Parts carts are pushed by hand between our store and the assembly lines, up to 500 kg at a time.
We want a low automated guided vehicle that follows magnetic floor tape, drives under a cart and tows it by a rising pin.

1. Volume: 30 vehicles a year.
2. Tow a 500 kg cart, standing on its own casters, on a level floor at 40 m/min or more. The pin must stand a pull of 350 N at its tip.
3. Our carts leave 500 mm between their casters and 310 mm under their frames. The catch plate's underside is also at 310 mm. It takes a 25 mm pin, which must reach at least 15 mm above that underside. A pin that rises beside the catch must not lift or damage the cart.
4. Overall length up to 1.7 m, mass up to 150 kg.
5. The tape has quarter-turn bends of 700 mm radius. Floors have sills up to 10 mm high, and one 2.5% ramp that is driven without a cart. The drive must keep its grip on all of these.
6. 24 V battery supply. One charge lasts 6 hours, with 40% of the time towing, 40% running empty and 20% waiting. Batteries must come out without lifting the vehicle.
7. It must stop before it reaches a person who stands or lies across its path. Stopping must not depend on the controller.
8. With flat batteries, one person must be able to free the vehicle and roll it away, also from under a cart.
9. Controls and charge state must be within reach from above at one end.
10. Indoor use on dry concrete.
11. Our shop cuts, folds, welds, turns, mills and assembles. Regular suppliers cast, forge, mould, extrude, print, grind, cut gears, wind springs, coat, and sell drive and control components.

**Design reasoning**

**What the cart and the floor ask**

1. **Pull.** At 2% rolling resistance, cart and vehicle need (500 + 136) × 9.81 × 0.02 = 125 N. I choose about 200 N rated and 350 N peak, so there is pull left to start the cart.
2. **Height.** The roof is at 285 mm and the highest screw heads at 293 mm, 17 mm under the cart. Both ends step down to 203 mm, so controls and handles stay below the roof.

**Steering without a steering motor**

3. **A swivelling unit with two driven wheels, at x = 430 mm from the front face.** Two fixed driven wheels would need swivel casters at the rear. A sideways cart pull of 100 N at the pin, 220 mm behind the axle, would then take 22 N m ÷ 0.25 m = 88 N of each wheel's 101 N. Fixed rear wheels hold the tail instead. A single driven wheel needs a second motor just to steer it, and an angle sensor. Here a speed difference turns the unit: the estimated 5 N m of swivel friction takes 20 N more on one wheel and 20 N less on the other.
4. **Motors fore and aft of the axle.** Two 140 mm motors in line, with the 60 mm column between them and two 40 mm tyres outside, are 420 mm wide and 446 mm across the corners. The bay is 430 mm. So each 24 V, 100 W gearmotor drives its wheel by an 06B chain, 14 to 28 teeth.
5. **Drive figures.** Each wheel has 7.6 N m rated and 13 N m peak. At 75 mm radius, two wheels pull 203 N and 347 N. 100 rpm on 150 mm tyres is 47 m/min.

**Five wheels on an uneven floor**

6. **Sprung drive unit.** A 10 mm sill under the nose caster lifts the body by 10 × 665/1163 = 5.7 mm at the drive. A rigid unit would hang in the air. A 60 mm steel column slides and turns in a PTFE-lined bush, with 12 mm of droop and 18 mm of rise. A spring inside it presses with 440 N. With the unit's weight the wheels carry about 675 N, and 590 N at full droop.
7. **Rocking carrier.** It tilts 3° each way, which is 13 mm over the 250 mm track, so one wheel can stand on a sill alone.
8. **Caster ahead of the body.** Under the body it would sweep a 186 mm circle up to 102 mm high, through the tray for the controls, whose floor is at 72 mm. Outside it adds up to 203 mm of length.
9. **Batteries close to the rear wheels.** Drive and nose caster don't resist roll. The rear wheels carry about 490 N on a 340 mm track: 490 × 0.17 = 83 N m.

**A pin that waits for its catch**

10. **Springs raise it, a crank lowers it.** A screw drive would push a misplaced pin into the cart with the motor's full force. Two springs give at most 117 N, and the pin simply waits. At mid-stroke the crank needs 79 N × 25 mm, about 2 N m, and its worm gearmotor gives 3 N m.
11. **Pin and guide.** The hardened 25 mm pin rises 45.6 mm, to 335 mm. Its tip is then 61.5 mm above the guide: 350 N gives 21.5 N m and 14 MPa. A 112 mm flanged bearing alone guides it. A polyurethane ring ends the rise, and the roller parks 4.4 mm clear, so the blow misses the gearmotor.

**Freeing a dead vehicle**

12. **Lift the drive wheels.** The brakes have no hand release that could be left open. A crank with 15 mm throw raises the unit by 17 mm. An estimated 940 N × 15 mm is 14 N m at most, against 21 N m rated. The self-locking worm holds it. Without power, 30 turns of a 6 mm key through the right side do the same, also under a cart.

**Frame, cover and process at 30 a year**

13. **Laser-cut, folded and welded steel.** Casting or moulding tools would serve only 30 sets a year. Side plates are 4.76 mm S235. The front tray is 6.35 mm, because it carries the caster bracket. The frame takes the loads, and a 1.9 mm shell lifts off it for service.
14. **Turned and milled pieces mostly where something runs, slides or seats:** column, axle, hubs, sprockets, lift crank and pin. Bearings, casters, motors, chains and most controls are bought.

**Supply, stopping and moving leads**

15. **Two 12 V, 40 Ah gel batteries in series.** The stated duty averages 0.4 × 7.4 + 0.4 × 2.9 + 0.2 × 0.7 = 4.3 A, so 80% of 40 Ah lasts about 7 hours.
16. **Stop chain.** Stop button and obstacle sensor act on a safety relay. It drops the motor contactor and opens both drivers' enable, which closes the sprung brakes, whatever the controller does.
17. **Sensor beam.** It starts at 143.5 mm and rises 3°, so it is still under 200 mm at the end of the 1.05 m stop field and meets a person lying down.
18. **Motor leads.** Each winds three quarters round the column like a clock spring. The swivel bends it to about 60 mm radius, 7.5 cable diameters.

**Making**

- Frame, nose bracket, carrier and pin housing: laser-cut, folded where the shape asks for it, welded, then tapped or reamed where parts must line up.
- Shell: one folded strip and two flat sides, welded and powder coated.
- Column and rocking pin: turned and ground. Tow pin: hardened shafting, ground.
- Caster seat: milled aluminium. Lift block: sawn from aluminium bar and bored.

**Assembly and service**

1. Weld the frame; bolt on the rear wheels and the nose with its caster.
2. Build the pin unit on the bench and bolt it to the bulkhead.
3. Build the drive unit with its caged spring and bolt it in from below.
4. Fit controls and leads; lower the shell; fit pin flange, decks, battery pack, door and hatch.
5. Service: the hatch opens over the drive plugs. The pack slides out through the right side to a stop at about 145 mm, and its trolley goes under it before that stop is released.

**Check against the brief**

- 1, volume: met; no piece needs a casting or moulding tool.
- 2, towing: speed met on straights, 47 m/min; missed in bends, where creep speed is 18 m/min. May bends be that slow? Pin strength met, 14 MPa of the 300 MPa or more that such steel bears. Grip to be tested: peak pull needs a friction of 347/675 = 0.51, or 0.67 while the bush's friction holds back 160 N. If the wheels slip, the peak limit must fall.
- 3, cart: fit and pin reach met. Width is 454 mm over the door screws, height 293 mm, and the pin reaches 25 mm above the catch's underside. A misplaced pin presses with less than 117 N, 0.3 MPa under its tip: met for any cart over 24 kg, even if the pin presses under one end, which bears half the weight. To be tested in bends: one pin doesn't hold the cart in line, and the body has only 25 mm on the left and 21 mm on the right to the cart's casters. Rub rails or a second pin to turn the cart have to be worked out.
- 4, size and mass: length met, 1,503 mm with the caster leading. I planned with 122 kg; the pieces add up to an estimated 136 kg. Both are under 150 kg; to be weighed.
- 5, bends and floor: travel met. The tape sensor rides 165 mm ahead of the drive axle, so on a 700 mm bend the axle runs on 680 mm, and the swivel needs at most asin(665/680) = 78° of its 90°. The ramp's foot asks 7 mm of droop and a sill 5.7 mm, of 12 mm, so the wheels stay on the floor. The ramp asks 136 × 9.81 × 0.045 = 60 N, a friction of 0.1: grip met. Climbing from rest with a cart: missed. A square 10 mm sill asks 675 N × 37 mm = 25 N m of the drive wheels' 26 N m peak, and the cart 98 N × 65 mm = 6 N m more. The cart's own casters are worse: two of them bring half its weight, 2,450 N, up the edge. Without a cart, or with a run-up, it is to be tested; the edge also asks a friction of 37/65 = 0.57. May we lay bevelled strips along your sills, rising 1 in 20? They ask 2,450 ÷ 20 + 125 = 248 N of the 347 N peak. Roll to be tested: I estimate 48 N m of 83 after a quarter turn, even on 600 mm radius.
- 6, batteries: about 7 hours estimated, to be tested. Towing without a pause lasts only 4.3 hours. Removal from the side: met, 228 mm of pack through a 234 mm opening.
- 7, stopping: partly missed. The stop chain itself needs no controller, but the controller's creep line shortens the stop field to 0.45 m, even before the vehicle has slowed down. A safety speed monitor on the drive wheels must allow the short field only at creep speed; the equipment rail is full, so it needs another place. The controller can also lift the braked wheels off the floor: the selector's own contact must switch the lift motor's supply. Distance at full speed to be tested: an estimated 0.91 m from the lens, within the 1.05 m field.
- 8, flat batteries: met in the open, by the key and a push of 136 × 9.81 × 0.02 = 27 N. Missed under a cart while the pin is up: the cart must roll along until the pin runs down on the charger. It can be pressed down with about 120 N, but it doesn't latch there. The pin's gearmotor needs a hand shaft too. Its worm points down, so a bevel gear must turn the shaft to the right side, below the motor driver; the room there is still to be checked.
- 9, controls and charge state: met, on the front step.
- 10, dry indoor floor: met, on rubber and polyurethane tyres.
- 11, making: met with your shop and suppliers, but for the output board, whose maker is still to be found.

**Trade-offs, and what they still need**

- There is no bumper, and the sensor misses objects lower than its beam. Two more sensors in the stop chain, low on the front face, must see an arm or foot there, one past each side of the caster; their height above sills and ramp has to be worked out.
- Bends must be taken at creep speed, with pull and braking held to 200 N. Braking at the end of a half turn on 600 mm radius would use 77 N m of the 83 N m that resist roll. No half turn may be laid in the tape, nor two quarter turns the same way without a straight between them, whose length we must calculate; a single quarter turn uses at most 48 N m.

The model that follows has none of these changes yet. Its release waits for the speed monitor, the low sensors, the lift's supply contact, the means to turn the cart and the pin's hand shaft; the sill strips and the bend speed wait for your answer.

design.py (build123d, millimetres) builds the pieces and their assembly, and ends with product, the parts list, where each made piece names the folder of its shop programs. Its other words: bodies: what moves as one, the first standing still; joins: how the copies of a body hold; joints: a tree, each at 0 in the pose drawn; stops: copies that meet at the end of a range; couples: gears, screws, belts and cables; followers: pushed along until they touch; rolls: how it runs on the floor; springs: their two ends; cables: drawn only; order: each copy with the way it comes from, and how far; show: about six seconds of the product at work; along: threaded on before the wire is fixed; carries: the load of its use; yearly: how many are made in a year; spec: the ratings, loads, sizes and flows of such a product; turn: leaves its place by turning; drives: what moves each axis; unit: two parts of one bought reducer or screw. Part 1 of 4:

FILE: design.py
"""Tunnel-type towing AGV: it follows magnetic tape, drives under a cart and tows it by a rising pin."""
import math

from build123d import *


# x runs from the front face to the rear; the vehicle's left side is -y.
UP, DOWN, FRONT, REAR = Rot(0, 0, 0), Rot(180, 0, 0), Rot(0, -90, 0), Rot(0, 90, 0)
LEFT, RIGHT, ABOUT = Rot(90, 0, 0), Rot(-90, 0, 0), Rot(0, 0, 180)
BOTH = (-1, 1)
ON, UNDER = (Align.CENTER, Align.CENTER, Align.MIN), (Align.CENTER, Align.CENTER, Align.MAX)

# Stock gauges, and the inside radius that each is bent to
GUARD, SKIN, LID, FRAME, HEAVY, PLATE, SLAB = 1.52, 1.9, 3.04, 4.76, 6.35, 9.53, 12.7
BEND = {GUARD: 2, SKIN: 2, LID: 3.2, FRAME: 5, HEAVY: 6.5}
PITCH = {3: 0.5, 4: 0.7, 5: 0.8, 6: 1, 8: 1.25, 10: 1.5, 12: 1.75}  # ISO metric coarse
CLEAR = {3: 3.4, 4: 4.5, 5: 5.5, 6: 6.6, 8: 9}  # ISO 273 medium
SINK = 2.24  # head of an ISO 10642 screw, in diameters
CLINCH = {4: (5.4, 7.9, 2), 6: (8.7, 11, 4)}  # self-clinching nuts: hole, body and height
CLINCH_HOLE, WASHER = CLINCH[4][0], 1.6
SEAT_GRIP = 0.02  # N7 seat of a ball bearing's outer ring
ROUND_HOLE, SQUARE_HOLE = 22.3, 16.2  # IEC 60947-5-1 panel holes

# Shell
LENGTH, WIDTH, TOP, SKIRT = 1300, 450, 285, 50
STEP_LENGTH, STEP_Z = 212, 203
MID, INSIDE, CEILING = LENGTH / 2, WIDTH / 2 - SKIN, TOP - SKIN
NOTCH_LENGTH, NOTCH_Z, NOTCH_R, NOTCH_LIP_R = 59, 69, 10, 4
EDGE_SCREWS = [(MID + k * 212.5, s * 208) for k in range(-2, 3) for s in BOTH]
SPARE_HOLE = (EDGE_SCREWS[0][0], 0)
LAMPS = [(s * 195, 157) for s in BOTH]
FRONT_PLUGS = [(s * 176, 107) for s in BOTH]
CAP_X, CAP_Y = 241, 180
WINDOW_SIZE, WINDOW_Z, WINDOW_LAP, WINDOW_T = (80, 41), 128.5, 5, 2
RING_Y, RING_Z, RING_D, RING_BORE, RING_T, RING_REACH, RING_SCREW_SPAN, RING_TAP = 94.5, 248, 51, 44, 16, 29, 39, 15
HATCH_X, HATCH_SIZE, HATCH_LAP, HATCH_HOLE = 429, (336, 384), 21, 4.8
HATCH_SCREWS = [(a * 159, b * 182) for a in BOTH for b in BOTH]
HAND_SLOT, HAND_SLOT_X = (100, 20), -133
POCKET_X, POCKET_SIZE, POCKET_EAR_Y, POCKET_STUDS = -122, (46, 120, 30), 80, [(0, s * 71) for s in BOTH]  # under the hand slot

# Decks: sizes from the middle of the panel
DECK_X, DECK_SIZE, DECK_Z = 104.5, (173, 404), STEP_Z + LID
DECK_SCREWS = [(a * 77.5, b * 192) for a in BOTH for b in BOTH]
DECK_OPENINGS = [(133, 392), (157, 360)]
HANDLE_D, HANDLE_HEIGHT, HANDLE_R, HANDLE_TAP = 9.525, 32, 12, 8
SHORT_SPAN, SHORT_Y, LONG_SPAN, LONG_X = 96, 189, 192, 10
SCREEN_AT, SCREEN_SIZE, SCREEN_CUTOUT, SCREEN_GLASS, SCREEN_RISE, SCREEN_DEPTH = (0, 84), (103, 129), (93, 119), (56, 100), 6, 33
SCREEN_CLAMP_X, SCREEN_CLAMP_DROP = 30, 10
METER_AT, METER_SIZE, METER_GLASS, METER_RISE = (26, -43.5), (50, 90), (33, 54), 20
METER_PANE = tuple(size + 2 for size in METER_GLASS)
METER_SCREWS = [(METER_AT[0], METER_AT[1] + s * 30) for s in BOTH]
CONTROL_X, BUZZER_Y, SELECTOR_Y, STOP_Y = -37.5, -84, -113, -150
BUTTON_YS = [-12 - 23 * k for k in range(3)]
BUTTON_DEPTH, BARREL_DEPTH, HEAD_DEPTH, BLOCK_DEPTH = 30, 42, 16, 46
BUZZER_CIRCLE, BUZZER_RINGS = 21, (5, 8, 11, 14)
CUTOUT_AT, CUTOUT_SIZE = (17, -133), (43, 50)
METER_PORT, METER_PORT_AT, LENS_RINGS = (16, 3, 8), (3, 10), (4, 8, 12, 16, 20, 24)
DECK_PLUG_AT, DECK_PLUG_SIZE = (7.5, METER_AT[1]), (24, 60, 22)  # under the panel

# Nose: sizes along the plate from the top edge of its root
NOSE_ROOT, NOSE_RISE = (-9, 114), 12.5
NOSE_LENGTH, NOSE_SHOULDER, NOSE_ROOT_HALF, NOSE_TIP_HALF, NOSE_CORNER = 133, 32, 141, 44, 4
NOSE_HOLES = [(-s, b * 30) for s in (41, 111) for b in BOTH]
NOSE_SPARE_HOLES = [(-41, b * 97) for b in BOTH]
CASTER_BOLTS = [NOSE_HOLES[0], NOSE_HOLES[3]]
CHEEK_Y, CHEEK_FRONT, CHEEK_HEEL, CHEEK_DEPTH = 77, 73, 7, 57
CHEEK_SLOT_Z = 104
CASTER_X, CASTER_TRAIL, CASTER_D, CASTER_WIDTH, CASTER_YAW = -110, 42, 102, 32, 8
CASTER_TOP, CROWN_Z, FORK_HALF, FORK_T = 115, 113, 25.5, 2.5
STEM_D, STEM_LENGTH = 10, 10
SEAT_SIZE, SEAT_T, SEAT_BOSS_D, SEAT_BOSS_HEIGHT = (92, 80), 4, 46, 18  # stands the swivel upright
NOSE = Pos(NOSE_ROOT[0], 0, NOSE_ROOT[1]) * Rot(0, NOSE_RISE, 0)
SEAT = NOSE * Pos(0, 0, -PLATE)
SWIVEL_FACE = (SEAT.inverse() * Pos(CASTER_X, 0, CASTER_TOP)).position

# Frame
RAIL_Y, RAIL_FLANGE_Y, FRAME_Z, FRAME_GAP = 220, 194, 52, 4  # the welded shell passes the welded frame by 3 a side
BAY = RAIL_Y - FRAME  # half of the room between the rails
RAIL_WINDOWS = [(430, 122, 370, 84), (1160, 112, 130, 50), (140, 158, 110, 40)]  # middle and size
TRAY_X, TRAY_Z, TRAY_FRONT_Z, TRAY_REAR_Z = (16, 210), 72, 138, 106
TRAY_TOP, TRAY_INSIDE = TRAY_Z + HEAVY, TRAY_X[0] + HEAVY
NOSE_BOLTS = [(s * 54, z) for s in BOTH for z in (98, 125)]
BACK_HALF, SIGHT_HALF, SIGHT_Z = 92, 40, 117
BATTERY_X, FLOOR_LENGTH, FLOOR_FLANGE_Z, RUNNER_WIDTH = 890, 240, 88, 18  # the floor's flanges guide the battery tray, two runners hold it down
# Only the rear wheels resist roll. Close behind the batteries they carry 490 N, and so bear 84 N m
REAR_X, REAR_TRACK, REAR_D, REAR_WIDTH, REAR_Z, REAR_BRIDGE_LENGTH, REAR_FLANGE_Z = 1095, 340, 125, 32, 155, 140, 187
REAR_BOLTS = [(a * 40, b * 30) for a in BOTH for b in BOTH]
DOOR_OPENING, DOOR_TOP, DOOR_LAP, DOOR_SPACER_D = 234, 254, 19, 10
DOOR_SCREWS, DOOR_SPACER_HOLE = [(a * (DOOR_OPENING / 2 + 11), z) for a in BOTH for z in (110, 240)], 15

# Drive unit: x and y from the swivel axis
DRIVE_X, WHEEL_D, WHEEL_WIDTH, TRACK, HUB_D = 430, 150, 40, 250, 110
AXLE_Z = WHEEL_D / 2
CARRIER_LENGTH, CARRIER_HALF, CARRIER_TOP, CARRIER_BOTTOM, ROCK_STOP_D = 300, 78, 137, 28, 63.5
MOTOR_Y, MOTOR_SQUARE, MOTOR_BOSS_D, MOTOR_SHAFT_D, MOTOR_SHAFT_LENGTH, TENSION = CARRIER_HALF - FRAME, 90, 40, 15, 35, 5
MOTOR_BOLTS = [(a * 36.8, b * 36.8) for a in BOTH for b in BOTH]  # 104 bolt circle of a 90 mm gearhead
MOTOR_SOCKET_RISE, MOTOR_SOCKET_ROOM, MOTOR_PLUG_SIZE, MOTOR_PLUG_ENTRY, LEAD_WINDOW = 50, (14, 6), (22, 22, 24), 18, (36, 56, 7)
# A chain is tensioned with its pan off: the motor's two outer bolts are slackened through the guard, the inner two slide on flanged bushes, and a jack bolt pushes
SLIDE_BUSH, SLIDE_FLANGE_D, SPANNER_SLOT, JACK_AT = (10, 6.2, 5), 16, 16, (55, 93)
MOTOR_BOLT_SEATS = [(x, y, MOTOR_Y + (SLIDE_BUSH[2] if x < 0 else FRAME)) for x, y in MOTOR_BOLTS]
CHAIN_PITCH, ROLLER_D, CHAIN_INSIDE, LINK_HEIGHT, LINK_T, CHAIN_PIN = 9.525, 6.35, 5.72, 8.2, 1.3, (3.28, 13.5)  # ISO 606 chain 06B-1
PINION_TEETH, WHEEL_TEETH, CHAIN_Y, MOTOR_X = 14, 28, 93, 97.7  # 42 links
PINION_T, PINION_LENGTH, PINION_HUB_D, PINION_SCREW_Z = 5.3, 19, 31, 14
KEY, KEY_LENGTH, KEY_DEPTH, KEY_Y = 5, 16, 3, 98.5  # DIN 6885
SPIGOT_D, BOSS_D, HUB_THROAT_D, SPROCKET_CIRCLE, BOND_GAP = 52, 74, 38, 63, 0.06
HUB_Y = CHAIN_Y - FRAME / 2
HUB_LENGTH = (TRACK + WHEEL_WIDTH) / 2 - HUB_Y
WHEEL_BEARING = (20, 47, 14)  # 6204
BEARING_Y = (TRACK / 2 - WHEEL_BEARING[2], TRACK / 2 + WHEEL_BEARING[2])
HUB_GROOVE_D, HUB_GROOVE_WIDTH = 49.5, 1.85  # DIN 472 47
AXLE_D, AXLE_HOLE, AXLE_SEAT_D, AXLE_SHORT, AXLE_TAP = 22.225, 22.25, 19.99, (0.4, 1), 20
SPACER_D, SPACER_FOOT_D, SPACER_FOOT, SPACER_BORE, END_WASHER_T = 26, 34, 6, 20.2, 4
GUARD_Y, GUARD_X, GUARD_SLOTS = (54, 103), (-71, 153), [(0, 94), (MOTOR_X, 44)]  # the wheel and its sprocket come off through the first
PAN_Y, PAN_WIDTH, PAN_Z, PAN_TAB = 92, 15, 22, 17
PAN_SCREWS = [(GUARD_X[0] + 7, PAN_Y), (GUARD_X[1] - 7, PAN_Y)]
GUARD_SCREWS = [(x, 62) for x in (-44, 120)]
FENCE_HALF, FENCE_FOOT, FENCE_HEIGHT = 54, 36, 14  # keeps the leads' loops off the tyre; raised and rocked, it passes under the leads on the bridge
LOOP_INNER, LOOP_OUTER, LOOP_CLAMP_RISE = 62, 80, 7  # a motor lead's clamps under the bridge and on the fence
TAPE_SIZE, TAPE_Z, TAPE_BRACKET_HALF, TAPE_WALL_X = (22, 170, 28), 39, 46, -CARRIER_LENGTH / 2 - 4
TAPE_BRACKET_SCREWS, TAPE_SCREW_Y = [(-138, s * 34) for s in BOTH], 30
ROCK_Z, ROCK_D, ROCK_BUSH, ROCK_BUSH_OVER, ROCK_PLAY, ROCK_RANGE = 105, 16, (18, 8), 0.05, 0.04, 3  # DIN 1494 bushes in H7 holes
FOOT_FLAT, FOOT_FLAT_Z, WEB_X, WEB_BOTTOM = 28, 141, 28.5, 82
CLIP_X, CLIP_GROOVE_D, CLIP_GROOVE_WIDTH, ROCK_PIN_END = WEB_X + PLATE + 0.5, 12, 1.35, 4  # DIN 6799 12

# Swivel, springing and lift
COLUMN_D, COLUMN_PLAY, COLUMN_BORE, COLUMN_Z, COLUMN_FLOOR = 60, 0.1, 40, (90, 249), 118
DISC_Z, DISC_D, DISC_CIRCLE, DISC_TAP, LUG_REACH, LUG_WIDTH = COLUMN_Z[1], 112, 52, 12, 78, 16
# The nose caster on a 13 mm step asks 8 mm of droop, the foot of a 3% ramp 9; at 12 the wheels still carry 590 N
LIFT_RANGE, SWIVEL_RANGE = (-12, 18), 90
BRIDGE_X, BRIDGE_Z, BRIDGE_FLANGE_Z, BRIDGE_HALF = (-124, 151), 186, 218, BAY - 1
BRIDGE_TOP = BRIDGE_Z + FRAME
LEDGE_X, LEDGE_SIZE = 12, (236, 32)
BRIDGE_BOLTS = [(LEDGE_X + k * 95, s * (BAY - 18)) for k in (-1, 0, 1) for s in BOTH]
DRIVE_PLUG_AT, DRIVE_PLUG_SIZE, DRIVE_PLUG_SLOT, DRIVE_PLUG_ROOM, DRIVE_PLUG_ENTRY = (48, 115), (30, 66, 54), (24, 56), 18, 41
SLEEVE_D, SLEEVE_FLANGE_D, SLEEVE_FLANGE_T, SLEEVE_CIRCLE, SLEEVE_LIP_D = 82, 112, 10, 98, 62
# PTFE-lined bush, friction 0.08: at 350 N of pull it holds the slide back by 160 N and the swivel by 5 N m
SLEEVE_Z, BUSH_D, BUSH_OVER, BUSH_LENGTH, BUSH_Z = (165, DISC_Z + LIFT_RANGE[0]), 65, 0.08, 70, 166.5  # ISO 3547 bush in an H7 seat
STOP_POSTS, FRONT_POSTS = [(20, s * 70) for s in BOTH], [(-66, s * 62) for s in BOTH]
POST_D, POST_TAP, BUFFER_D, ROOF_EDGE = 15.875, 14, 24, 15
ROOF_Z = DISC_Z + HEAVY + LIFT_RANGE[1]
THRUST, THRUST_SEAT_D, THRUST_POCKET = (20, 35, 10), 35.2, 2  # 51104
THRUST_Z = ROOF_Z + THRUST_POCKET - THRUST[2]
CAP_T, CAP_PILOT, CAP_SPIGOT, CAP_TAP = 5, 3, (28, 64), 20
SPRING_SEAT_Z, SPRING_FOOT_TOP, SPRING_FOOT_BORE, SPRING_FOOT_ROOF = COLUMN_FLOOR + 4, 163, 20, 6
MAIN_SPRING = dict(wire=4.5, outer=38, active_coils=16, free_length=202, fitted_length=THRUST_Z - CAP_T - SPRING_SEAT_Z)  # 440 N as fitted, 675 N on the wheels
# A draw bolt cages the spring between its foot and its cap. The top plate's screws take up the last 2 mm; in use the bolt's head hangs free
CAGE_SLACK = 2
DRAW_BOLT_Z = SPRING_FOOT_TOP - SPRING_FOOT_ROOF + LIFT_RANGE[0] - CAGE_SLACK
FOLLOWER_D, FOLLOWER_WIDTH, FOLLOWER_COLLAR, FOLLOWER_STUD = 22, 12, 2, 10
LIFT_THROW, LIFT_CRANK_X, LIFT_CRANK_D, LIFT_CRANK_T, LIFT_JOURNAL = 15, 58, 50, 14, 23
LIFT_SLACK = 1 - LIFT_RANGE[0]  # parked at the bottom, the roller lets the sprung wheels follow dips in the floor
LIFT_Z = DISC_Z - LIFT_SLACK - FOLLOWER_D / 2 + LIFT_THROW
LIFT_TAKE_UP = math.degrees(math.acos(1 - LIFT_SLACK / LIFT_THROW))
# Double-row angular contact bearing 3204: it takes the roller's 940 N and their 31 N m, at 1.6 kN on a row, so the gearmotor gives torque only
LIFT_BEARING, LIFT_BLOCK_SECTION, LIFT_BLOCK_RISE, LIFT_BLOCK_THROAT = (20, 47, 20.6), (76.2, 25.4), 30, 41
LIFT_BLOCK_X, LIFT_FOOT_YS, LIFT_SEAT_D = LIFT_CRANK_X + LIFT_CRANK_T + 1, (-20, 20), LIFT_BEARING[1] - SEAT_GRIP
LIFT_KEY, LIFT_KEY_LENGTH, LIFT_KEY_DEPTH, LIFT_KEY_Z, LIFT_KEYWAY = 4, 25, 2.5, 24, 7.8  # DIN 6885
LIFT_MOTOR = dict(box=(-38, 38, 62, 44), can=(42, 88, 10), shaft=(12, 38), screw=5, holes=[(a * 31, b * 18) for a in BOTH for b in BOTH])
# The lift's worm is led out to a hand shaft, which a 6 mm key reaches through the right side: 30 turns at 1 N m raise the drive unit
WORM_D, WORM_RATIO, WORM_INSIDE, WORM_STUB = 8, 60, 50, 20
WORM_AT = (DRIVE_X + LIFT_BLOCK_X + LIFT_BLOCK_SECTION[1] + LIFT_MOTOR["box"][3] / 2, LIFT_Z + LIFT_MOTOR["can"][2])
HAND_SHAFT_D, HAND_SHAFT_LENGTH, HAND_SHAFT_GAP, HAND_SHAFT_TAP, HAND_SET_SCREW_Z, KEY_HOLE = 15.875, 132, 2, 18, 12, 11
# Each crank carries a flag a quarter turn from its throw, which faces one switch at each dead centre, wherever floor or cart hold the follower
SENSOR_GAP, SENSOR_LENGTH, SENSOR_WALL_X, SENSOR_FOOT_X, SENSOR_SCREW_XS, SENSOR_HALF = 1.5, 40, 42, 78, (59, 71), 10
LIFT_FLAG_X, LIFT_FLAG_R = LIFT_CRANK_X + LIFT_CRANK_T / 2, LIFT_CRANK_D / 2 + 4  # the head of an M6 bolt

# Tow pin unit: x and y from the pin
PIN_X, PIN_D, PIN_TOP, PIN_CHAMFER = MID, 25, TOP + 4.5, 2
FLANGE_D, FLANGE_T, FLANGE_CIRCLE, FLANGE_BORE = 80, 5, 62, 25.4
HEAD_SCREWS = [(a * 28, b * 112) for a in BOTH for b in BOTH]
PIN_THROW, PIN_PLAY, PIN_NECK_D, WIPER, WIPER_BORE = 25, 0.02, 20, (33, 3), 24
HEAD_FRONT, HEAD_HALF, HEAD_Z = -42, 124, CEILING - PLATE
GUIDE, GUIDE_FLANGE, GUIDE_CIRCLE, GUIDE_BORE = (40, 112), (62, 8), 51, PIN_D + 0.03  # plain bronze bushes, 4 MPa under a snatch of 1400 N
HOUSING_FRONT, HOUSING_WALL_X, HOUSING_HALF, HOUSING_Z = -32, 51.5, 42, 76
HOUSING_BACK = HOUSING_WALL_X + FRAME
HOUSING_BOLTS = [(s * 30, z) for s in BOTH for z in (92, 252)]
BLOCK_SECTION, BLOCK_HALF, BLOCK_FRONT, BLOCK_TOP = (57.15, 19.05), 39, -24, 106
BLOCK_Z = BLOCK_TOP - BLOCK_SECTION[1] / 2
# A circlip under the block keeps the pin in it when the buffer stops them; the set screw only takes up the play
PIN_RING, PIN_GROOVE_WIDTH, PIN_RING_ROOM, PIN_END = (24, 19, 1.2, 3), 1.3, 0.2, 3  # DIN 471 20
PIN_GROOVE_Z = BLOCK_TOP - BLOCK_SECTION[1] - PIN_RING_ROOM - PIN_GROOVE_WIDTH
PIN_FOOT = PIN_GROOVE_Z - PIN_END
PIN_CRANK_X, PIN_CRANK_R, PIN_CRANK_Z = 37, 10, BLOCK_TOP + FOLLOWER_D / 2 + PIN_THROW
# A ring on the pin ends its rise against the bearing. The roller parks above that, so a pin that springs up into a cart's catch doesn't strike the gearmotor
PIN_BUFFER = (36, 24.5, 10)
PIN_STROKE = HEAD_Z - GUIDE[1] - PIN_BUFFER[2] - BLOCK_TOP
SHOULDER_D, SHOULDER_LENGTH, SHOULDER_THREAD = 8, 25, 11  # ISO 7379
GUIDE_SLOT, OVERTRAVEL = 11, 1  # the slots only stop the block's fall and keep it from turning: the bearing alone guides the pin
PIN_SENSOR_X, PIN_FLAG_R, PIN_FLAG_WIDTH = 39, 38, 14
ANCHOR_Z, PIN_SPRING_Y = 256, 60
HOOK_WIRE = 2
HOOK_Z = (BLOCK_Z - (SHOULDER_D + HOOK_WIRE) / 2, ANCHOR_Z + (SHOULDER_D + HOOK_WIRE) / 2)
# 58 N each and 820 MPa in the hooks with the pin down, 24 N with it up
PIN_SPRING = dict(wire=HOOK_WIRE, outer=22, active_coils=27, free_length=92, fitted_length=HOOK_Z[1] - HOOK_Z[0])
PIN_MOTOR = dict(box=(-20, 38, 40, 34), can=(31, 57, 4), shaft=(8, 19), screw=4, holes=[(a, b * 14) for a in (-12, 28) for b in BOTH])
BULKHEAD_X, BULKHEAD_Z = PIN_X + HOUSING_BACK, (70, 270)
BULKHEAD_BACK = BULKHEAD_X + FRAME
BULKHEAD_WINDOWS = [(0, 178, 46, 126), *((s * 178, 238, 64, 50) for s in BOTH)]  # middle and size

# Batteries: x and y from the middle of the tray
BATTERY_SIZE, POLE_X, POLE_OFFSET, POLE_D, POLE_HEIGHT = (197, 166, 171), 65, 64, 14, 12
# Tray and strap take blocks that are 2 over or under size each way: sponge liners centre the pair, and a sponge pad presses each on to the rubber mat
LINER_SIZE, LINER_ROOM, LINER_Z, PAD_SIZE, PAD_ROOM, PAD_Y = (150, 20, 5), 3.5, 180, (80, 40, 15), 11, 143
BATTERY_Y = BATTERY_SIZE[1] / 2
POLE_Y = BATTERY_Y + POLE_OFFSET
BOOT_D, BOOT_HEIGHT, POLE_LEAD_D, POLE_LEAD_RISE = 22, 15, 5, 8
BATTERY_TRAY_Z, BATTERY_TRAY_Y, BATTERY_TRAY_RIM = FRAME_Z + FRAME, (-BAY, 214), 30  # against the left rail its lock holes line up
BATTERY_TRAY_HALF, BATTERY_TRAY_LIP = BATTERY_SIZE[0] / 2 + LINER_ROOM + SKIN, FLOOR_LENGTH / 2 - FRAME - 1.2
BATTERY_Z = BATTERY_TRAY_Z + SKIN + BEND[SKIN]
# Drawn out to a thumb screw in the floor's flange, the pack leans on the rear wheels with 42 N m. Its changing trolley goes under it before that is backed off
OUT_STOP_Y, OUT_STOP_Z, OUT_TRAVEL = 195, BATTERY_TRAY_Z + 16, 150
STRAP_WIDTH, STRAP_FOOT_Y, STRAP_STUD_Y, TRAY_LOCKS = 90, 197, 186, [(s * 60, 203) for s in BOTH]
STRAP_TOP, STRAP_LEG_Y = BATTERY_Z + BATTERY_SIZE[2] + PAD_ROOM + SKIN, BATTERY_SIZE[1] + LINER_ROOM + SKIN
STRAP_LEG_WIDTH, STRAP_LEG_Z = 188, (70, 222)
GRIP_Z, GRIP_SPAN, GRIP_D, GRIP_HEIGHT, GRIP_HOLE_X = 210, 96, 10, 36, 62  # a handle at each end of the pack
FUSE_AT, FUSE_SIZE, PLUG_AT, PLUG_SIZE, STRAP_EAR = (POLE_X, 163), (26, 60, 18), (-10, 106), (80, 37, 16), 21  # x and z, facing the door

# Electrics
DIN_X, DIN_Y, DIN_SCREW_YS = 140, (-2, 214), (20, 190)  # EN 60715 rail 35 x 7.5
DIN_TOP, MODULE_LENGTH, MODULE_SHOULDER, MODULE_HEIGHT = TRAY_TOP + 7.5, 90, 38, 58
MODULES = {"Terminal row": (16, 28), "Converter": (58, 52), "Safety relay": (103.5, 35), "Controller": (165, 84)}  # y and width
BOARD_AT, BOARD_SIZE, BOARD_T, STANDOFF = (122, -56), (120, 100), 1.6, 10
BOARD_HOLES = [(a * 54, b * 45) for a in BOTH for b in BOTH]
BOARD_INLETS, BOARD_OUTLETS = {"supply": (-52, -22), "signals": (-52, 14)}, [(52, y) for y in (-30, -10, 10, 30)]
BOARD_Z, HEADER_TOP = TRAY_TOP + STANDOFF, 11.8
# The breaker lies across the vehicle, 21 from the deck's contact blocks, with both its terminal ends free
BREAKER_AT, BREAKER_SIZE, BREAKER_Z, BREAKER_EAR_X, BREAKER_LEAD_RISE = (DECK_X + CUTOUT_AT[0], CUTOUT_AT[1]), (36, 78, 66), 132, 23, 26
TOGGLE_T, TOGGLE_THROW = 6, 4  # a fingertip has 18 behind it at either end of its throw
STAND_SIZE, STAND_FOOT, STAND_SCREW_X = (70, 46), 56, 47
# The obstacle sensor scans 3 degrees upward: 3.5 under the window's edge, 3.7 over the caster bolt, and under 200 to the end of its stop field,
# so across a person who lies on the floor. Its bracket sets it by 3 in height and 3 degrees in tilt, each way, once the shell is on
OPTICS, OBSTACLE_SIZE, LENS_DROP = Pos(9.5, 0, 143.5) * Rot(0, 3, 0), (50, 70, 24), 6  # from the middle of its lens
TILT_SCREWS, TILT_SLOT, OBSTACLE_SCREWS, HEIGHT_SLOT = [(26, -6), (44, -6)], 2, [(s * 20, 102) for s in BOTH], 6
BRACKET_XS, BRACKET_ZS = (29, 36, 60), (88, 116, 124, 146)
READERS = {"Tag reader": ((84, 60), (70, 80, 32)), "Marker sensor": ((78, 150), (40, 26, 36))}
READER_EAR, EAR_T = 7, 4
DRIVER_Y, DRIVER_Z, DRIVER_SIZE = 134, 138, (76, 116, 34)
CONTACTOR_AT, CONTACTOR_SIZE = (-90, 222), (44, 60, 50)
FUSE_BLOCK_AT, FUSE_BLOCK_SIZE = (90, 222), (44, 60, 34)
DUCT_XS, DUCT_SIZE, DUCT_Z = (375, 630), (130, 30, 36), 224
SOCKET_DEPTH, SOCKET_D, SOCKET_RISE, POWER_D, GROMMET_T, GROMMET_LIP = 26, 28, 6, 8, 1.5, 2.5
CLAMP_XS, CLAMP_Z, CLAMP_RISE, CLAMP_SCREW, FLOOR_CLAMP_YS, FLOOR_CLAMP_Z = (800, 950), 242, 13, 13, (-150, 40), 82

DRIVE, PIN, BATTERIES = Pos(DRIVE_X, 0, 0), Pos(PIN_X, 0, 0), Pos(BATTERY_X, 0, 0)
DECK, REAR_DECK = Pos(DECK_X, 0, STEP_Z), Pos(LENGTH - DECK_X, 0, STEP_Z) * ABOUT
CASTER = Pos(CASTER_X, 0, 0) * Rot(0, 0, CASTER_YAW)
CASTER_AXLE = CASTER * Pos(-CASTER_TRAIL, 0, CASTER_D / 2) * LEFT
SIDES = [DRIVE * ABOUT, DRIVE]  # left wheel with the front motor, right wheel with the rear one
AXLES = [side * Pos(0, 0, AXLE_Z) * RIGHT for side in SIDES]
SENSOR_POSTS = [Pos(LIFT_FLAG_X, 0, 0) * Rot(0, 0, s * 90) for s in BOTH]
MOTOR_SOCKET = Pos(0, -MOTOR_SOCKET_RISE, -MOTOR_Y) * LEFT  # on the gearmotor, facing up
LOOP_CLAMP = Pos(0, LOOP_OUTER, CARRIER_TOP + 2 * GUARD) * ABOUT
BRIDGE_CLAMP = Pos(LOOP_INNER, 0, BRIDGE_Z) * Rot(0, 0, -90) * DOWN
RAIL_CLAMPS = [Pos(x, -BAY, CLAMP_Z) * RIGHT for x in CLAMP_XS]
FLOOR_CLAMPS = [Plane((-FLOOR_LENGTH / 2, y, FLOOR_CLAMP_Z), x_dir=(0, -1, 0), z_dir=(-1, 0, 0)).location for y in FLOOR_CLAMP_YS]


def circle_of(d, count, first=0):
    return [(d / 2 * math.cos(a), d / 2 * math.sin(a)) for a in (math.radians(first + 360 * k / count) for k in range(count))]


def pitch_radius(teeth):
    return CHAIN_PITCH / 2 / math.sin(math.pi / teeth)


FLANGE_SCREWS, GUIDE_SCREWS = circle_of(FLANGE_CIRCLE, 6, 30), circle_of(GUIDE_CIRCLE, 4, 45)
SLEEVE_SCREWS, SPROCKET_SCREWS, DISC_SCREWS = circle_of(SLEEVE_CIRCLE, 6, 30), circle_of(SPROCKET_CIRCLE, 4, 45), circle_of(DISC_CIRCLE, 8, 22.5)
READER_SCREWS = [(x + s * (size[0] / 2 + READER_EAR), y) for (x, y), size in READERS.values() for s in BOTH]
DRIVER_SCREWS = [(s * DRIVER_Y + a * (DRIVER_SIZE[1] / 2 + READER_EAR), DRIVER_Z) for s in BOTH for a in BOTH]
CONTACTOR_SCREWS = [(CONTACTOR_AT[0] + a * (CONTACTOR_SIZE[1] / 2 + READER_EAR), CONTACTOR_AT[1]) for a in BOTH]
FUSE_BLOCK_SCREWS = [(FUSE_BLOCK_AT[0] + a * (FUSE_BLOCK_SIZE[1] / 2 + READER_EAR), FUSE_BLOCK_AT[1]) for a in BOTH]
DRIVE_PLUG_SCREWS = [(s * DRIVE_PLUG_AT[0] + a * (DRIVE_PLUG_SIZE[0] / 2 + READER_EAR), s * DRIVE_PLUG_AT[1]) for s in BOTH for a in BOTH]
MOTOR_PLUG_SCREWS, LOOP_SCREW = [(0, s * (MOTOR_PLUG_SIZE[1] / 2 + READER_EAR)) for s in BOTH], (0, LOOP_OUTER + CLAMP_SCREW)
DECK_PLUG_STUDS = [(DECK_PLUG_AT[0], DECK_PLUG_AT[1] + s * (DECK_PLUG_SIZE[1] / 2 + READER_EAR)) for s in BOTH]
GRIP_STUDS = [(s * GRIP_HOLE_X, GRIP_Z) for s in BOTH]
PACK_STUDS = [(FUSE_AT[0] + s * STRAP_EAR, FUSE_AT[1]) for s in BOTH] + [(PLUG_AT[0], PLUG_AT[1] + s * (PLUG_SIZE[1] / 2 + READER_EAR)) for s in BOTH]
STRAP_STUDS = [*(ABOUT * Pos(x, STRAP_LEG_Y, z) * RIGHT for x, z in GRIP_STUDS), *(Pos(x, STRAP_LEG_Y, z) * RIGHT for x, z in GRIP_STUDS + PACK_STUDS)]
OUT_STUD = Pos(SKIN - BATTERY_TRAY_HALF, OUT_STOP_Y - OUT_TRAVEL, OUT_STOP_Z) * FRONT


# ---- Features that many pieces share

def folded(corners, t):
    """Section of a sheet with square bends. The corners trace one face; the metal lies to their right."""
    points = [Vector(*p) for p in corners]
    ways = [(b - a).normalized() for a, b in zip(points, points[1:])]
    rights = [Vector(0, 0), *(Vector(w.Y, -w.X) * t for w in ways), Vector(0, 0)]
    backs = [p + a + b for p, a, b in zip(points, rights, rights[1:])]
    with BuildSketch() as section:
        Polygon(*points, *backs[::-1], align=None)
        for face, back, a, b in zip(points[1:], backs[1:], ways, ways[1:]):
            outside, inside = (face, back) if a.cross(b).Z < 0 else (back, face)
            fillet(section.vertices().sort_by_distance(inside)[0], BEND[t])
            fillet(section.vertices().sort_by_distance(outside)[0], BEND[t] + t)
    return section.sketch


def round_off(sketch, corners, r):
    """Rounds the corners of the sketch in work that lie at these points."""
    fillet([sketch.vertices().sort_by_distance((*p, 0))[0] for p in corners], r)


def holes(d, spots, way=UP, depth=LENGTH):
    with Locations(*[Pos(*p) * way for p in spots]):
        Hole(d / 2, depth)


def sunk_holes(screw, spots, way=UP, d=None):
    with Locations(*[Pos(*p) * way for p in spots]):
        CounterSinkHole((d or CLEAR[screw]) / 2, SINK * screw / 2, counter_sink_angle=90)


def blind_threads(d, spots, way, depth):
    """Tapped to the depth, and drilled three pitches deeper."""
    holes(d, spots, way, depth)
    holes(round(d - PITCH[d], 1), spots, way, depth + 3 * PITCH[d])


def windows(boxes, r):
    with BuildSketch() as sketch:
        for u, v, width, height in boxes:
            with Locations((u, v)):
                RectangleRounded(width, height, r)
    return sketch.sketch


def half_section(*corners):
    """What a round piece is revolved from: corners as (diameter, z), or (diameter, z, chamfer)."""
    with BuildSketch(Plane.XZ) as sketch:
        Polygon(*[(c[0] / 2, c[1]) for c in corners], align=None)
        for d, z, size in (c for c in corners if len(c) == 3):
            chamfer(sketch.vertices().sort_by_distance((d / 2, z, 0))[0], size)
    return sketch.sketch


def spot(place, *at):
    return tuple((place * Pos(*at)).position)


def tube(outer, inner, length):
    with BuildPart() as part:
        Cylinder(outer / 2, length, align=ON)
        Hole(inner / 2)
    return part.part


# ---- Shell and covers

def corner_notches(length):
    """The cut-outs at both lower corners of a wall that is centred on u = 0."""
    inner, past = length / 2 - NOTCH_LENGTH, 2 * NOTCH_LIP_R
    with BuildSketch() as sketch:
        Polygon((inner - past, SKIRT), (inner, SKIRT), (inner, NOTCH_Z), (length / 2 + 1, NOTCH_Z), (length / 2 + 1, SKIRT - 1), (inner - past, SKIRT - 1), align=None)
        round_off(sketch, [(inner, NOTCH_Z)], NOTCH_R)
        round_off(sketch, [(inner, SKIRT)], NOTCH_LIP_R)
        mirror(about=Plane.YZ)
    return sketch.sketch


def stepped(inset, bottom, step, top):
    """The side outline of the body, from the foot of the front face over the top to the rear."""
    half = [(inset, bottom), (inset, step), (STEP_LENGTH + inset, step), (STEP_LENGTH + inset, top)]
    return half + [(LENGTH - x, z) for x, z in half[::-1]]


def make_shell_skin():
    with BuildPart() as part:
        extrude(Plane.XZ * folded(stepped(0, SKIRT, STEP_Z, TOP), SKIN), INSIDE, both=True)
        extrude(Plane.YZ * corner_notches(WIDTH), LENGTH, dir=(1, 0, 0), mode=Mode.SUBTRACT)
        # Front face
        holes(ROUND_HOLE, [(0, y, z) for y, z in LAMPS + FRONT_PLUGS], FRONT, 2 * SKIN)
        with BuildSketch(Plane.YZ):
            with Locations((0, WINDOW_Z)):
                Rectangle(*WINDOW_SIZE)
            with Locations(*[(s * (CHEEK_Y - PLATE / 2), SKIRT) for s in BOTH]):
                RectangleRounded(PLATE + 3, 2 * (CHEEK_SLOT_Z - SKIRT), 2)  # straddles the nose cheeks
        extrude(amount=SKIN, mode=Mode.SUBTRACT)
        # Steps
        for deck in (DECK, REAR_DECK):
            extrude(deck * windows([(0, 0, *size) for size in DECK_OPENINGS], 4), SKIN, both=True, mode=Mode.SUBTRACT)
            holes(CLINCH_HOLE, [(deck * Pos(*p)).position for p in DECK_SCREWS])
        holes(CLEAR[5], [(LONG_X, s * LONG_SPAN / 2, STEP_Z) for s in BOTH])
        # Riser: the middle pair of holes is spare
        holes(CLEAR[6], [(STEP_LENGTH, y, RING_Z + s * RING_SCREW_SPAN / 2) for y in (-RING_Y, 0, RING_Y) for s in BOTH], FRONT, 2 * SKIN)
        # Top
        extrude(Plane.XY.offset(TOP) * windows([(HATCH_X, 0, *(v - 2 * HATCH_LAP for v in HATCH_SIZE))], 10), -SKIN, mode=Mode.SUBTRACT)
        holes(CLINCH_HOLE, [(HATCH_X + x, y) for x, y in HATCH_SCREWS])
        holes(ROUND_HOLE, [(CAP_X, y) for y in (-CAP_Y, 0, CAP_Y)])
        holes(CLEAR[4], [*EDGE_SCREWS, SPARE_HOLE, *((PIN_X + x, y) for x, y in HEAD_SCREWS)])
        holes(CLEAR[5], [(PIN_X + x, y) for x, y in FLANGE_SCREWS])
        holes(WIPER[0] + 0.4, [(PIN_X, 0)])
    return part.part


def door_opening():
    with BuildSketch() as sketch:
        with Locations((BATTERY_X, 0)):
            RectangleRounded(DOOR_OPENING, 2 * DOOR_TOP, 8)
    return sketch.sketch


def shell_side(door):
    outline = stepped(0, SKIRT, STEP_Z, TOP)
    with BuildPart() as part:
        with BuildSketch() as sketch:
            Polygon(*outline, align=None)
            round_off(sketch, [outline[k] for k in (1, 3, 4, 6)], BEND[SKIN] + SKIN)
            round_off(sketch, [outline[k] for k in (2, 5)], BEND[SKIN])
            add(Pos(MID, 0) * corner_notches(LENGTH), mode=Mode.SUBTRACT)
            if door:
                add(door_opening(), mode=Mode.SUBTRACT)
                with Locations(*[(BATTERY_X + x, z) for x, z in DOOR_SCREWS]):
                    Circle(DOOR_SPACER_HOLE / 2, mode=Mode.SUBTRACT)
                with Locations(WORM_AT):
                    Circle(KEY_HOLE / 2, mode=Mode.SUBTRACT)
        extrude(amount=SKIN)
    return part.part


def make_left_side():
    return shell_side(door=False)


def make_right_side():
    return shell_side(door=True)


def make_battery_door():
    height = DOOR_TOP + DOOR_LAP - SKIRT
    with BuildPart() as part:
        extrude(windows([(0, SKIRT + height / 2, DOOR_OPENING + 2 * DOOR_LAP, height)], 5), SKIN)
        holes(CLEAR[4], DOOR_SCREWS)
        extrude(windows([(0, DOOR_TOP - 24 - 12 * k, 120, 4) for k in range(3)], 1.5), SKIN, mode=Mode.SUBTRACT)  # battery vents
    return part.part


def make_hatch():
    with BuildPart() as part:
        with BuildSketch():
            RectangleRounded(*HATCH_SIZE, 2)
            with Locations((HAND_SLOT_X, 0)):
                SlotOverall(*HAND_SLOT, rotation=90, mode=Mode.SUBTRACT)
        extrude(amount=LID)
        sunk_holes(4, [(x, y, LID) for x, y in HATCH_SCREWS], d=HATCH_HOLE)
    return part.part


def make_hand_pocket():
    """Closes the hand slot from below, so that no finger reaches the lift or the swivel."""
    (length, width, depth), bend = POCKET_SIZE, BEND[GUARD] + GUARD
    end, wall = [(POCKET_EAR_Y, -GUARD), (width / 2, -GUARD), (width / 2, -depth)], [(length / 2, -0.5), (length / 2, -depth)]
    with BuildPart() as part:
        extrude(Plane.YZ * folded(end + [(-y, z) for y, z in end[::-1]], GUARD), length / 2 - bend, both=True)
        extrude(Plane.XZ * folded(wall + [(-x, z) for x, z in wall[::-1]], GUARD), width / 2 - bend, both=True)
        holes(CLEAR[5], POCKET_STUDS)
    return part.part


def blank_panel():
    with BuildSketch() as sketch:
        RectangleRounded(*DECK_SIZE, 1)
        with GridLocations(SHORT_SPAN, 2 * SHORT_Y, 2, 2):
            Circle(CLEAR[5] / 2, mode=Mode.SUBTRACT)
    return sketch.sketch


def make_control_panel():
    with BuildPart() as part:
        extrude(blank_panel(), LID)
        sunk_holes(4, [(x, y, LID) for x, y in DECK_SCREWS], d=HATCH_HOLE)
        extrude(windows([(*SCREEN_AT, *SCREEN_CUTOUT), (*CUTOUT_AT, *CUTOUT_SIZE)], 1), LID, mode=Mode.SUBTRACT)
        holes(SQUARE_HOLE, [(CONTROL_X, y) for y in BUTTON_YS])
        holes(ROUND_HOLE, [(CONTROL_X, y) for y in (BUZZER_Y, SELECTOR_Y, STOP_Y)])
        holes(CLEAR[3], METER_SCREWS)
        holes(14, [METER_AT])  # for the meter's lead
        holes(5, DECK_PLUG_STUDS)  # their heads lie under the meter
    return part.part


def make_rear_panel():
    with BuildPart() as part:
        extrude(blank_panel(), LID)
        sunk_holes(4, [(x, y, LID) for x, y in DECK_SCREWS], d=HATCH_HOLE)
        Hole(ROUND_HOLE / 2)  # charge socket
    return part.part


def handle(span):
    with BuildPart() as part:
        with BuildLine(Plane.XZ):
            FilletPolyline((-span / 2, 0), (-span / 2, HANDLE_HEIGHT), (span / 2, HANDLE_HEIGHT), (span / 2, 0), radius=HANDLE_R)
        with BuildSketch():
            with Locations((-span / 2, 0)):
                Circle(HANDLE_D / 2)
        sweep()
        blind_threads(5, [(s * span / 2, 0, 0) for s in BOTH], DOWN, HANDLE_TAP)
    return part.part


def make_short_handle():
    return handle(SHORT_SPAN)


def make_long_handle():
    return handle(LONG_SPAN)


def make_ring_bracket():
    with BuildPart() as part:
        with BuildSketch():
            Circle(RING_D / 2)
            Rectangle(RING_REACH, RING_D, align=(Align.MIN, Align.CENTER))
        extrude(amount=RING_T)
        Hole(RING_BORE / 2)
        blind_threads(6, [(RING_REACH, s * RING_SCREW_SPAN / 2, RING_T / 2) for s in BOTH], REAR, RING_TAP)  # they break into the bore
    return part.part


def make_window():
    with BuildPart() as part:
        extrude(windows([(0, 0, *(v + 2 * WINDOW_LAP for v in WINDOW_SIZE))], 2), WINDOW_T)
    return part.part


# ---- Nose bracket

def make_nose_plate():
    half = [(0, NOSE_ROOT_HALF - NOSE_CORNER), (-NOSE_CORNER, NOSE_ROOT_HALF), (-NOSE_SHOULDER, NOSE_ROOT_HALF), (-NOSE_LENGTH, NOSE_TIP_HALF)]
    with BuildPart() as part:
        with BuildSketch():
            Polygon(*half, *[(x, -y) for x, y in half[::-1]], align=None)
        extrude(amount=PLATE)
        holes(8, NOSE_HOLES)
        holes(6, NOSE_SPARE_HOLES)
    return part.part


def make_nose_cheek():
    """A gusset under the nose plate; its square end, inside the skirt, meets the back plate."""
    back, fall = TRAY_X[0] - PLATE, math.tan(math.radians(NOSE_RISE))
    front, heel = ((SEAT * Pos(-along, 0, -depth)).position for along, depth in ((CHEEK_FRONT, 0), (CHEEK_HEEL, CHEEK_DEPTH)))
    with BuildPart() as part:
        with BuildSketch():
            Polygon((front.X, front.Z), (heel.X, heel.Z), *[(back, p.Z - (back - p.X) * fall) for p in (heel, front)], align=None)
        extrude(amount=PLATE)
    return part.part


def sight_gap():
    """Lets the obstacle sensor see through the front of the frame."""
    return windows([(0, TRAY_FRONT_Z, 2 * SIGHT_HALF, 2 * (TRAY_FRONT_Z - SIGHT_Z))], 5)

def make_nose_back():
    with BuildPart() as part:
        extrude(windows([(0, (FRAME_Z + TRAY_FRONT_Z) / 2, 2 * BACK_HALF, TRAY_FRONT_Z - FRAME_Z)], 4), PLATE)
        extrude(sight_gap(), PLATE, mode=Mode.SUBTRACT)
        holes(8, NOSE_BOLTS)
    return part.part


def make_caster_seat():
    face = Pos(SWIVEL_FACE) * Rot(0, -NOSE_RISE, 0)
    with BuildPart() as part:
        extrude(windows([((NOSE_HOLES[0][0] + NOSE_HOLES[2][0]) / 2, 0, *SEAT_SIZE)], 8), -SEAT_T)
        with Locations((SWIVEL_FACE.X, 0)):
            Cylinder(SEAT_BOSS_D / 2, SEAT_BOSS_HEIGHT, align=UNDER)
        holes(CLEAR[8], NOSE_HOLES)
        with Locations(face):
            Cylinder(SEAT_BOSS_D / 2 + 2, SEAT_BOSS_HEIGHT, align=UNDER, mode=Mode.SUBTRACT)
            Hole(STEM_D / 2)
    return part.part


# ---- Frame

def rail(side):
    """A side plate whose top edge is folded inward to carry the shell."""
    corners = [(side * RAIL_Y, FRAME_Z), (side * RAIL_Y, CEILING), (side * RAIL_FLANGE_Y, CEILING)]
    inset, notch = SKIN + FRAME_GAP, NOTCH_LENGTH + FRAME_GAP
    foot = [(notch, FRAME_Z), (notch, TRAY_Z)]
    outline = foot + stepped(inset, TRAY_Z, STEP_Z - inset, TOP) + [(LENGTH - x, z) for x, z in foot[::-1]]
    with BuildPart() as part:
        extrude(Plane.YZ * folded(corners[::-side], FRAME), LENGTH, dir=(1, 0, 0))
        with BuildSketch(Plane.XZ) as sketch:
            Polygon(*outline, align=None)
            round_off(sketch, [outline[k] for k in (1, 4, 7, 10)], 6)
            add(windows(RAIL_WINDOWS, 15), mode=Mode.SUBTRACT)
            add(door_opening() if side > 0 else windows([(BATTERY_X, 172, DOOR_OPENING, 120)], 15), mode=Mode.SUBTRACT)
        extrude(amount=WIDTH, both=True, mode=Mode.INTERSECT)
        holes(4, [(x, y, CEILING) for x, y in EDGE_SCREWS if y * side > 0], depth=2 * FRAME)
        if side > 0:
            holes(4, [(BATTERY_X + x, RAIL_Y, z) for x, z in DOOR_SCREWS], RIGHT, 2 * FRAME)
            holes(KEY_HOLE, [(WORM_AT[0], RAIL_Y, WORM_AT[1])], RIGHT, 2 * FRAME)
        else:
            holes(4, [spot(place, 0, -CLAMP_SCREW) for place in RAIL_CLAMPS], RIGHT, 2 * FRAME)
    return part.part


def make_left_rail():
    return rail(-1)


def make_right_rail():
    return rail(1)


def channel(front, rear, floor, front_top, rear_top, t=FRAME):
    """Section of a cross member: a floor with both edges folded up."""
    return Plane.XZ * folded([(rear, rear_top), (rear, floor), (front, floor), (front, front_top)], t)


def make_front_tray():
    with BuildPart() as part:
        extrude(channel(*TRAY_X, TRAY_Z, TRAY_FRONT_Z, TRAY_REAR_Z, HEAVY), BAY, both=True)
        extrude(Plane.YZ.offset(TRAY_X[0]) * sight_gap(), HEAVY, mode=Mode.SUBTRACT)
        holes(CLEAR[8], [(TRAY_X[0], y, z) for y, z in NOSE_BOLTS], FRONT, 2 * HEAVY)
        holes(4, [(TRAY_X[0], y, z) for y, z in OBSTACLE_SCREWS], FRONT, 2 * HEAVY)
        holes(4, [*READER_SCREWS, *((DIN_X, y) for y in DIN_SCREW_YS), *((BREAKER_AT[0] + s * STAND_SCREW_X, BREAKER_AT[1]) for s in BOTH)])
        holes(3, [(BOARD_AT[0] + x, BOARD_AT[1] + y) for x, y in BOARD_HOLES])
        holes(14, [at for at, _ in READERS.values()])  # for their leads
    return part.part


def make_bridge_ledge():
    with BuildPart() as part:
        Box(*LEDGE_SIZE, PLATE, align=(Align.CENTER, Align.MAX, Align.MIN))
        holes(8, [(x - LEDGE_X, y - BAY) for x, y in BRIDGE_BOLTS if y > 0])
    return part.part


def make_bulkhead():
    with BuildPart() as part:
        with BuildSketch():
            with Locations((0, sum(BULKHEAD_Z) / 2)):
                Rectangle(2 * BAY, BULKHEAD_Z[1] - BULKHEAD_Z[0])
            add(windows(BULKHEAD_WINDOWS, 5), mode=Mode.SUBTRACT)
        extrude(amount=FRAME)
        holes(CLEAR[6], HOUSING_BOLTS)
        holes(4, DRIVER_SCREWS + CONTACTOR_SCREWS + FUSE_BLOCK_SCREWS)
    return part.part


def make_battery_floor():
    with BuildPart() as part:
        extrude(channel(-FLOOR_LENGTH / 2, FLOOR_LENGTH / 2, FRAME_Z, FLOOR_FLANGE_Z, FLOOR_FLANGE_Z), BAY, both=True)
        extrude(windows([(0, s * BATTERY_Y, 130, 110) for s in BOTH], 15), TOP, mode=Mode.SUBTRACT)
        holes(4, TRAY_LOCKS)
        holes(4, [spot(place, 0, -CLAMP_SCREW) for place in FLOOR_CLAMPS], FRONT, 2 * FRAME)
        holes(6, [(-FLOOR_LENGTH / 2, OUT_STOP_Y, OUT_STOP_Z)], FRONT, 2 * FRAME)
    return part.part


def make_battery_runner():
    """Lies on a flange of the battery floor and over a lip of the tray; its ends lead the lip in."""
    with BuildPart() as part:
        with BuildSketch() as sketch:
            Rectangle(RUNNER_WIDTH, 2 * (BAY - 6), align=(Align.MAX, Align.CENTER))
            chamfer(sketch.vertices().group_by(Axis.X)[0], 6)
        extrude(amount=FRAME)
    return part.part


def make_rear_bridge():
    with BuildPart() as part:
        extrude(channel(-REAR_BRIDGE_LENGTH / 2, REAR_BRIDGE_LENGTH / 2, REAR_Z, REAR_FLANGE_Z, REAR_FLANGE_Z), BAY, both=True)
        extrude(windows([(0, 0, 80, 170)], 15), TOP, mode=Mode.SUBTRACT)
        holes(CLEAR[8], [(x, s * REAR_TRACK / 2 + y) for s in BOTH for x, y in REAR_BOLTS])
    return part.part


# ---- Drive unit

def make_carrier():
    corners = [(-CARRIER_HALF, CARRIER_BOTTOM), (-CARRIER_HALF, CARRIER_TOP), (CARRIER_HALF, CARRIER_TOP), (CARRIER_HALF, CARRIER_BOTTOM)]
    with BuildPart() as part:
        extrude(Plane.YZ * folded(corners, FRAME), CARRIER_LENGTH / 2, both=True)
        for s in BOTH:  # each gearmotor slides in from its end, and is drawn outward to tension its chain
            with BuildSketch(Plane.XZ.offset(-s * CARRIER_HALF)):
                with Locations((s * CARRIER_LENGTH / 2, AXLE_Z)):
                    SlotCenterToCenter(CARRIER_LENGTH - 2 * (MOTOR_X - TENSION), MOTOR_BOSS_D + 0.4)
                for x, z in MOTOR_BOLTS:
                    with Locations((s * (MOTOR_X + x), AXLE_Z + z)):
                        SlotCenterToCenter(2 * TENSION, SLIDE_BUSH[0] + 0.3 if x < 0 else CLEAR[6])
            extrude(amount=2 * FRAME, both=True, mode=Mode.SUBTRACT)
        holes(AXLE_HOLE, [(0, 0, AXLE_Z)], RIGHT)
        holes(ROCK_STOP_D, [(0, 0)])
        extrude(windows([(s * MOTOR_X, 0, *LEAD_WINDOW[:2]) for s in BOTH], LEAD_WINDOW[2]), TOP, mode=Mode.SUBTRACT)  # for the motor plugs
        holes(4, [*TAPE_BRACKET_SCREWS, *((s * x, s * y) for s in BOTH for x, y in GUARD_SCREWS)])
    return part.part


def make_carrier_web():
    top, clip = CARRIER_TOP - FRAME, BEND[FRAME] + 1
    with BuildPart() as part:
        with BuildSketch() as sketch:
            with Locations((0, (top + WEB_BOTTOM) / 2)):
                Rectangle(2 * MOTOR_Y, top - WEB_BOTTOM)
            chamfer(sketch.vertices().group_by(Axis.Y)[-1], clip)
        extrude(amount=PLATE)
        holes(ROCK_BUSH[0], [(0, ROCK_Z)])
        holes(6, [JACK_AT])
    return part.part


def make_axle():
    shoulder, end = CARRIER_HALF - AXLE_SHORT[0], BEARING_Y[1] - AXLE_SHORT[1]
    half = [(AXLE_D, shoulder, 0.5), (AXLE_SEAT_D, shoulder), (AXLE_SEAT_D, end, 1), (0, end)]
    with BuildPart() as part:
        revolve(half_section(*half, *[(c[0], -c[1], *c[2:]) for c in half[::-1]]))
        blind_threads(8, [(0, 0, s * end) for s in BOTH], UP, AXLE_TAP)
    return part.part


def make_axle_spacer():
    length = BEARING_Y[0] - CARRIER_HALF
    with BuildPart() as part:
        revolve(half_section((SPACER_BORE, 0, 0.8), (SPACER_FOOT_D, 0), (SPACER_FOOT_D, SPACER_FOOT, 0.5), (SPACER_D, SPACER_FOOT), (SPACER_D, length, 0.5), (SPACER_BORE, length)))
    return part.part


def make_end_washer():
    with BuildPart() as part:
        revolve(half_section((CLEAR[8], 0), (SPACER_D, 0), (SPACER_D, END_WASHER_T, 0.5), (CLEAR[8], END_WASHER_T)))
    return part.part


def make_hub():
    rim, seat, groove, bore = HUB_LENGTH - WHEEL_WIDTH, BEARING_Y[0] - HUB_Y, BEARING_Y[1] - HUB_Y, WHEEL_BEARING[1] - SEAT_GRIP
    with BuildPart() as part:
        revolve(half_section((HUB_THROAT_D, 0), (SPIGOT_D - 0.05, 0, 0.5), (SPIGOT_D - 0.05, FRAME), (BOSS_D, FRAME, 0.5), (BOSS_D, rim), (HUB_D - BOND_GAP, rim, 1),
                             (HUB_D - BOND_GAP, HUB_LENGTH, 1), (bore, HUB_LENGTH, 0.8), (bore, seat), (HUB_THROAT_D, seat)))
        with Locations((0, 0, groove)):
            Cylinder(HUB_GROOVE_D / 2, HUB_GROOVE_WIDTH, align=ON, mode=Mode.SUBTRACT)
        blind_threads(5, [(x, y, FRAME) for x, y in SPROCKET_SCREWS], DOWN, 10)
    return part.part


def sprocket_outline(teeth):
    """Roller seats on the pitch circle, with straight flanks that open by 22 degrees a side."""
    r, seat, opening = pitch_radius(teeth), ROLLER_D / 2 + 0.02, math.radians(22)
    foot = (r - seat * math.sin(opening), seat * math.cos(opening))
    lip = (foot[0] + 5 * math.cos(opening), foot[1] + 5 * math.sin(opening))
    with BuildSketch() as gap:
        with BuildLine():
            ThreePointArc(foot, (r - seat, 0), (foot[0], -foot[1]))
            Polyline(foot, lip, (lip[0], -lip[1]), (foot[0], -foot[1]))
        make_face()
    with BuildSketch() as sketch:
        Circle(r + 2.4)
        with PolarLocations(0, teeth):
            add(gap.sketch, mode=Mode.SUBTRACT)
    return sketch.sketch


def make_wheel_sprocket():
    with BuildPart() as part:
        extrude(sprocket_outline(WHEEL_TEETH), FRAME)
        Hole(SPIGOT_D / 2)
        holes(CLEAR[5], SPROCKET_SCREWS)
    return part.part


def make_chain_guard():
    top = CARRIER_TOP + GUARD
    with BuildPart() as part:
        extrude(Plane.YZ.offset(GUARD_X[0]) * folded([(GUARD_Y[0], top), (GUARD_Y[1], top), (GUARD_Y[1], PAN_Z)], GUARD), GUARD_X[1] - GUARD_X[0], dir=(1, 0, 0))
        with BuildSketch(Plane.XZ):
            for x, width in GUARD_SLOTS:
                with Locations((x, 0)):
                    SlotCenterToCenter(2 * AXLE_Z, width, rotation=90)
            with Locations(*[(MOTOR_X + TENSION / 2 + x, AXLE_Z + z) for x, z in MOTOR_BOLTS if x > 0]):
                SlotCenterToCenter(TENSION, SPANNER_SLOT)
        extrude(amount=-WIDTH, mode=Mode.SUBTRACT)
        holes(CLEAR[4], GUARD_SCREWS)
        holes(CLINCH_HOLE, [*PAN_SCREWS, LOOP_SCREW])
    return part.part


def make_lead_fence():
    foot = CARRIER_TOP + GUARD
    with BuildPart() as part:
        extrude(Plane.YZ * folded([(GUARD_Y[1], foot + FENCE_HEIGHT), (GUARD_Y[1], foot), (GUARD_Y[1] - FENCE_FOOT, foot)], GUARD), FENCE_HALF, both=True)
        fillet(part.edges().filter_by(Axis.Y).group_by(Axis.Z)[-1], 6)
        holes(CLEAR[4], [LOOP_SCREW])
    return part.part


def make_chain_pan():
    """Closes the guard at both ends and underneath."""
    front, rear = GUARD_X[0] + PAN_TAB, GUARD_X[1] - PAN_TAB
    corners = [(GUARD_X[0], CARRIER_TOP), (front, CARRIER_TOP), (front, PAN_Z + GUARD), (rear, PAN_Z + GUARD), (rear, CARRIER_TOP), (GUARD_X[1], CARRIER_TOP)]
    with BuildPart() as part:
        extrude(Plane.XZ.offset(-PAN_Y) * folded(corners, GUARD), PAN_WIDTH / 2, both=True)
        holes(CLEAR[4], PAN_SCREWS)
    return part.part


def make_tape_bracket():
    top = CARRIER_TOP + SKIN
    with BuildPart() as part:
        extrude(Plane.XZ * folded([(TAPE_WALL_X, TAPE_Z - 16), (TAPE_WALL_X, top), (TAPE_BRACKET_SCREWS[0][0] + 9, top)], SKIN), TAPE_BRACKET_HALF, both=True)
        holes(CLEAR[4], TAPE_BRACKET_SCREWS)
        with BuildSketch(Plane.YZ):
            with Locations(*[(s * TAPE_SCREW_Y, TAPE_Z) for s in BOTH]):
                SlotCenterToCenter(14, CLEAR[4], rotation=90)  # sets the sensor's height
        extrude(amount=TAPE_WALL_X, mode=Mode.SUBTRACT)
    return part.part


def make_rocking_pin():
    end, d = CLIP_X + CLIP_GROOVE_WIDTH + ROCK_PIN_END, ROCK_D - ROCK_PLAY
    half = [(d, CLIP_X), (CLIP_GROOVE_D, CLIP_X), (CLIP_GROOVE_D, CLIP_X + CLIP_GROOVE_WIDTH), (d, CLIP_X + CLIP_GROOVE_WIDTH), (d, end, 1), (0, end)]
    with BuildPart() as part:
        revolve(half_section(*half, *[(c[0], -c[1], *c[2:]) for c in half[::-1]]))
    return part.part


# ---- Swivel, springing and lift

def make_column():
    (bottom, top), d = COLUMN_Z, COLUMN_D - COLUMN_PLAY
    with BuildPart() as part:
        revolve(half_section((0, bottom), (d, bottom, 1), (d, top, 0.8), (COLUMN_BORE, top, 0.8), (COLUMN_BORE, COLUMN_FLOOR), (0, COLUMN_FLOOR)))
        with BuildSketch(Plane.XZ):  # flats for the carrier's webs
            with Locations((FOOT_FLAT, FOOT_FLAT_Z)):
                Rectangle(5, FOOT_FLAT_Z, align=(Align.MIN, Align.MAX))
            mirror(about=Plane.YZ)
        extrude(amount=COLUMN_D, both=True, mode=Mode.SUBTRACT)
        holes(ROCK_D, [(0, 0, ROCK_Z)], REAR)
        holes(6, [(0, 0, bottom)], DOWN, ROCK_Z - bottom)
        blind_threads(4, [(x, y, top) for x, y in DISC_SCREWS], UP, DISC_TAP)
    return part.part
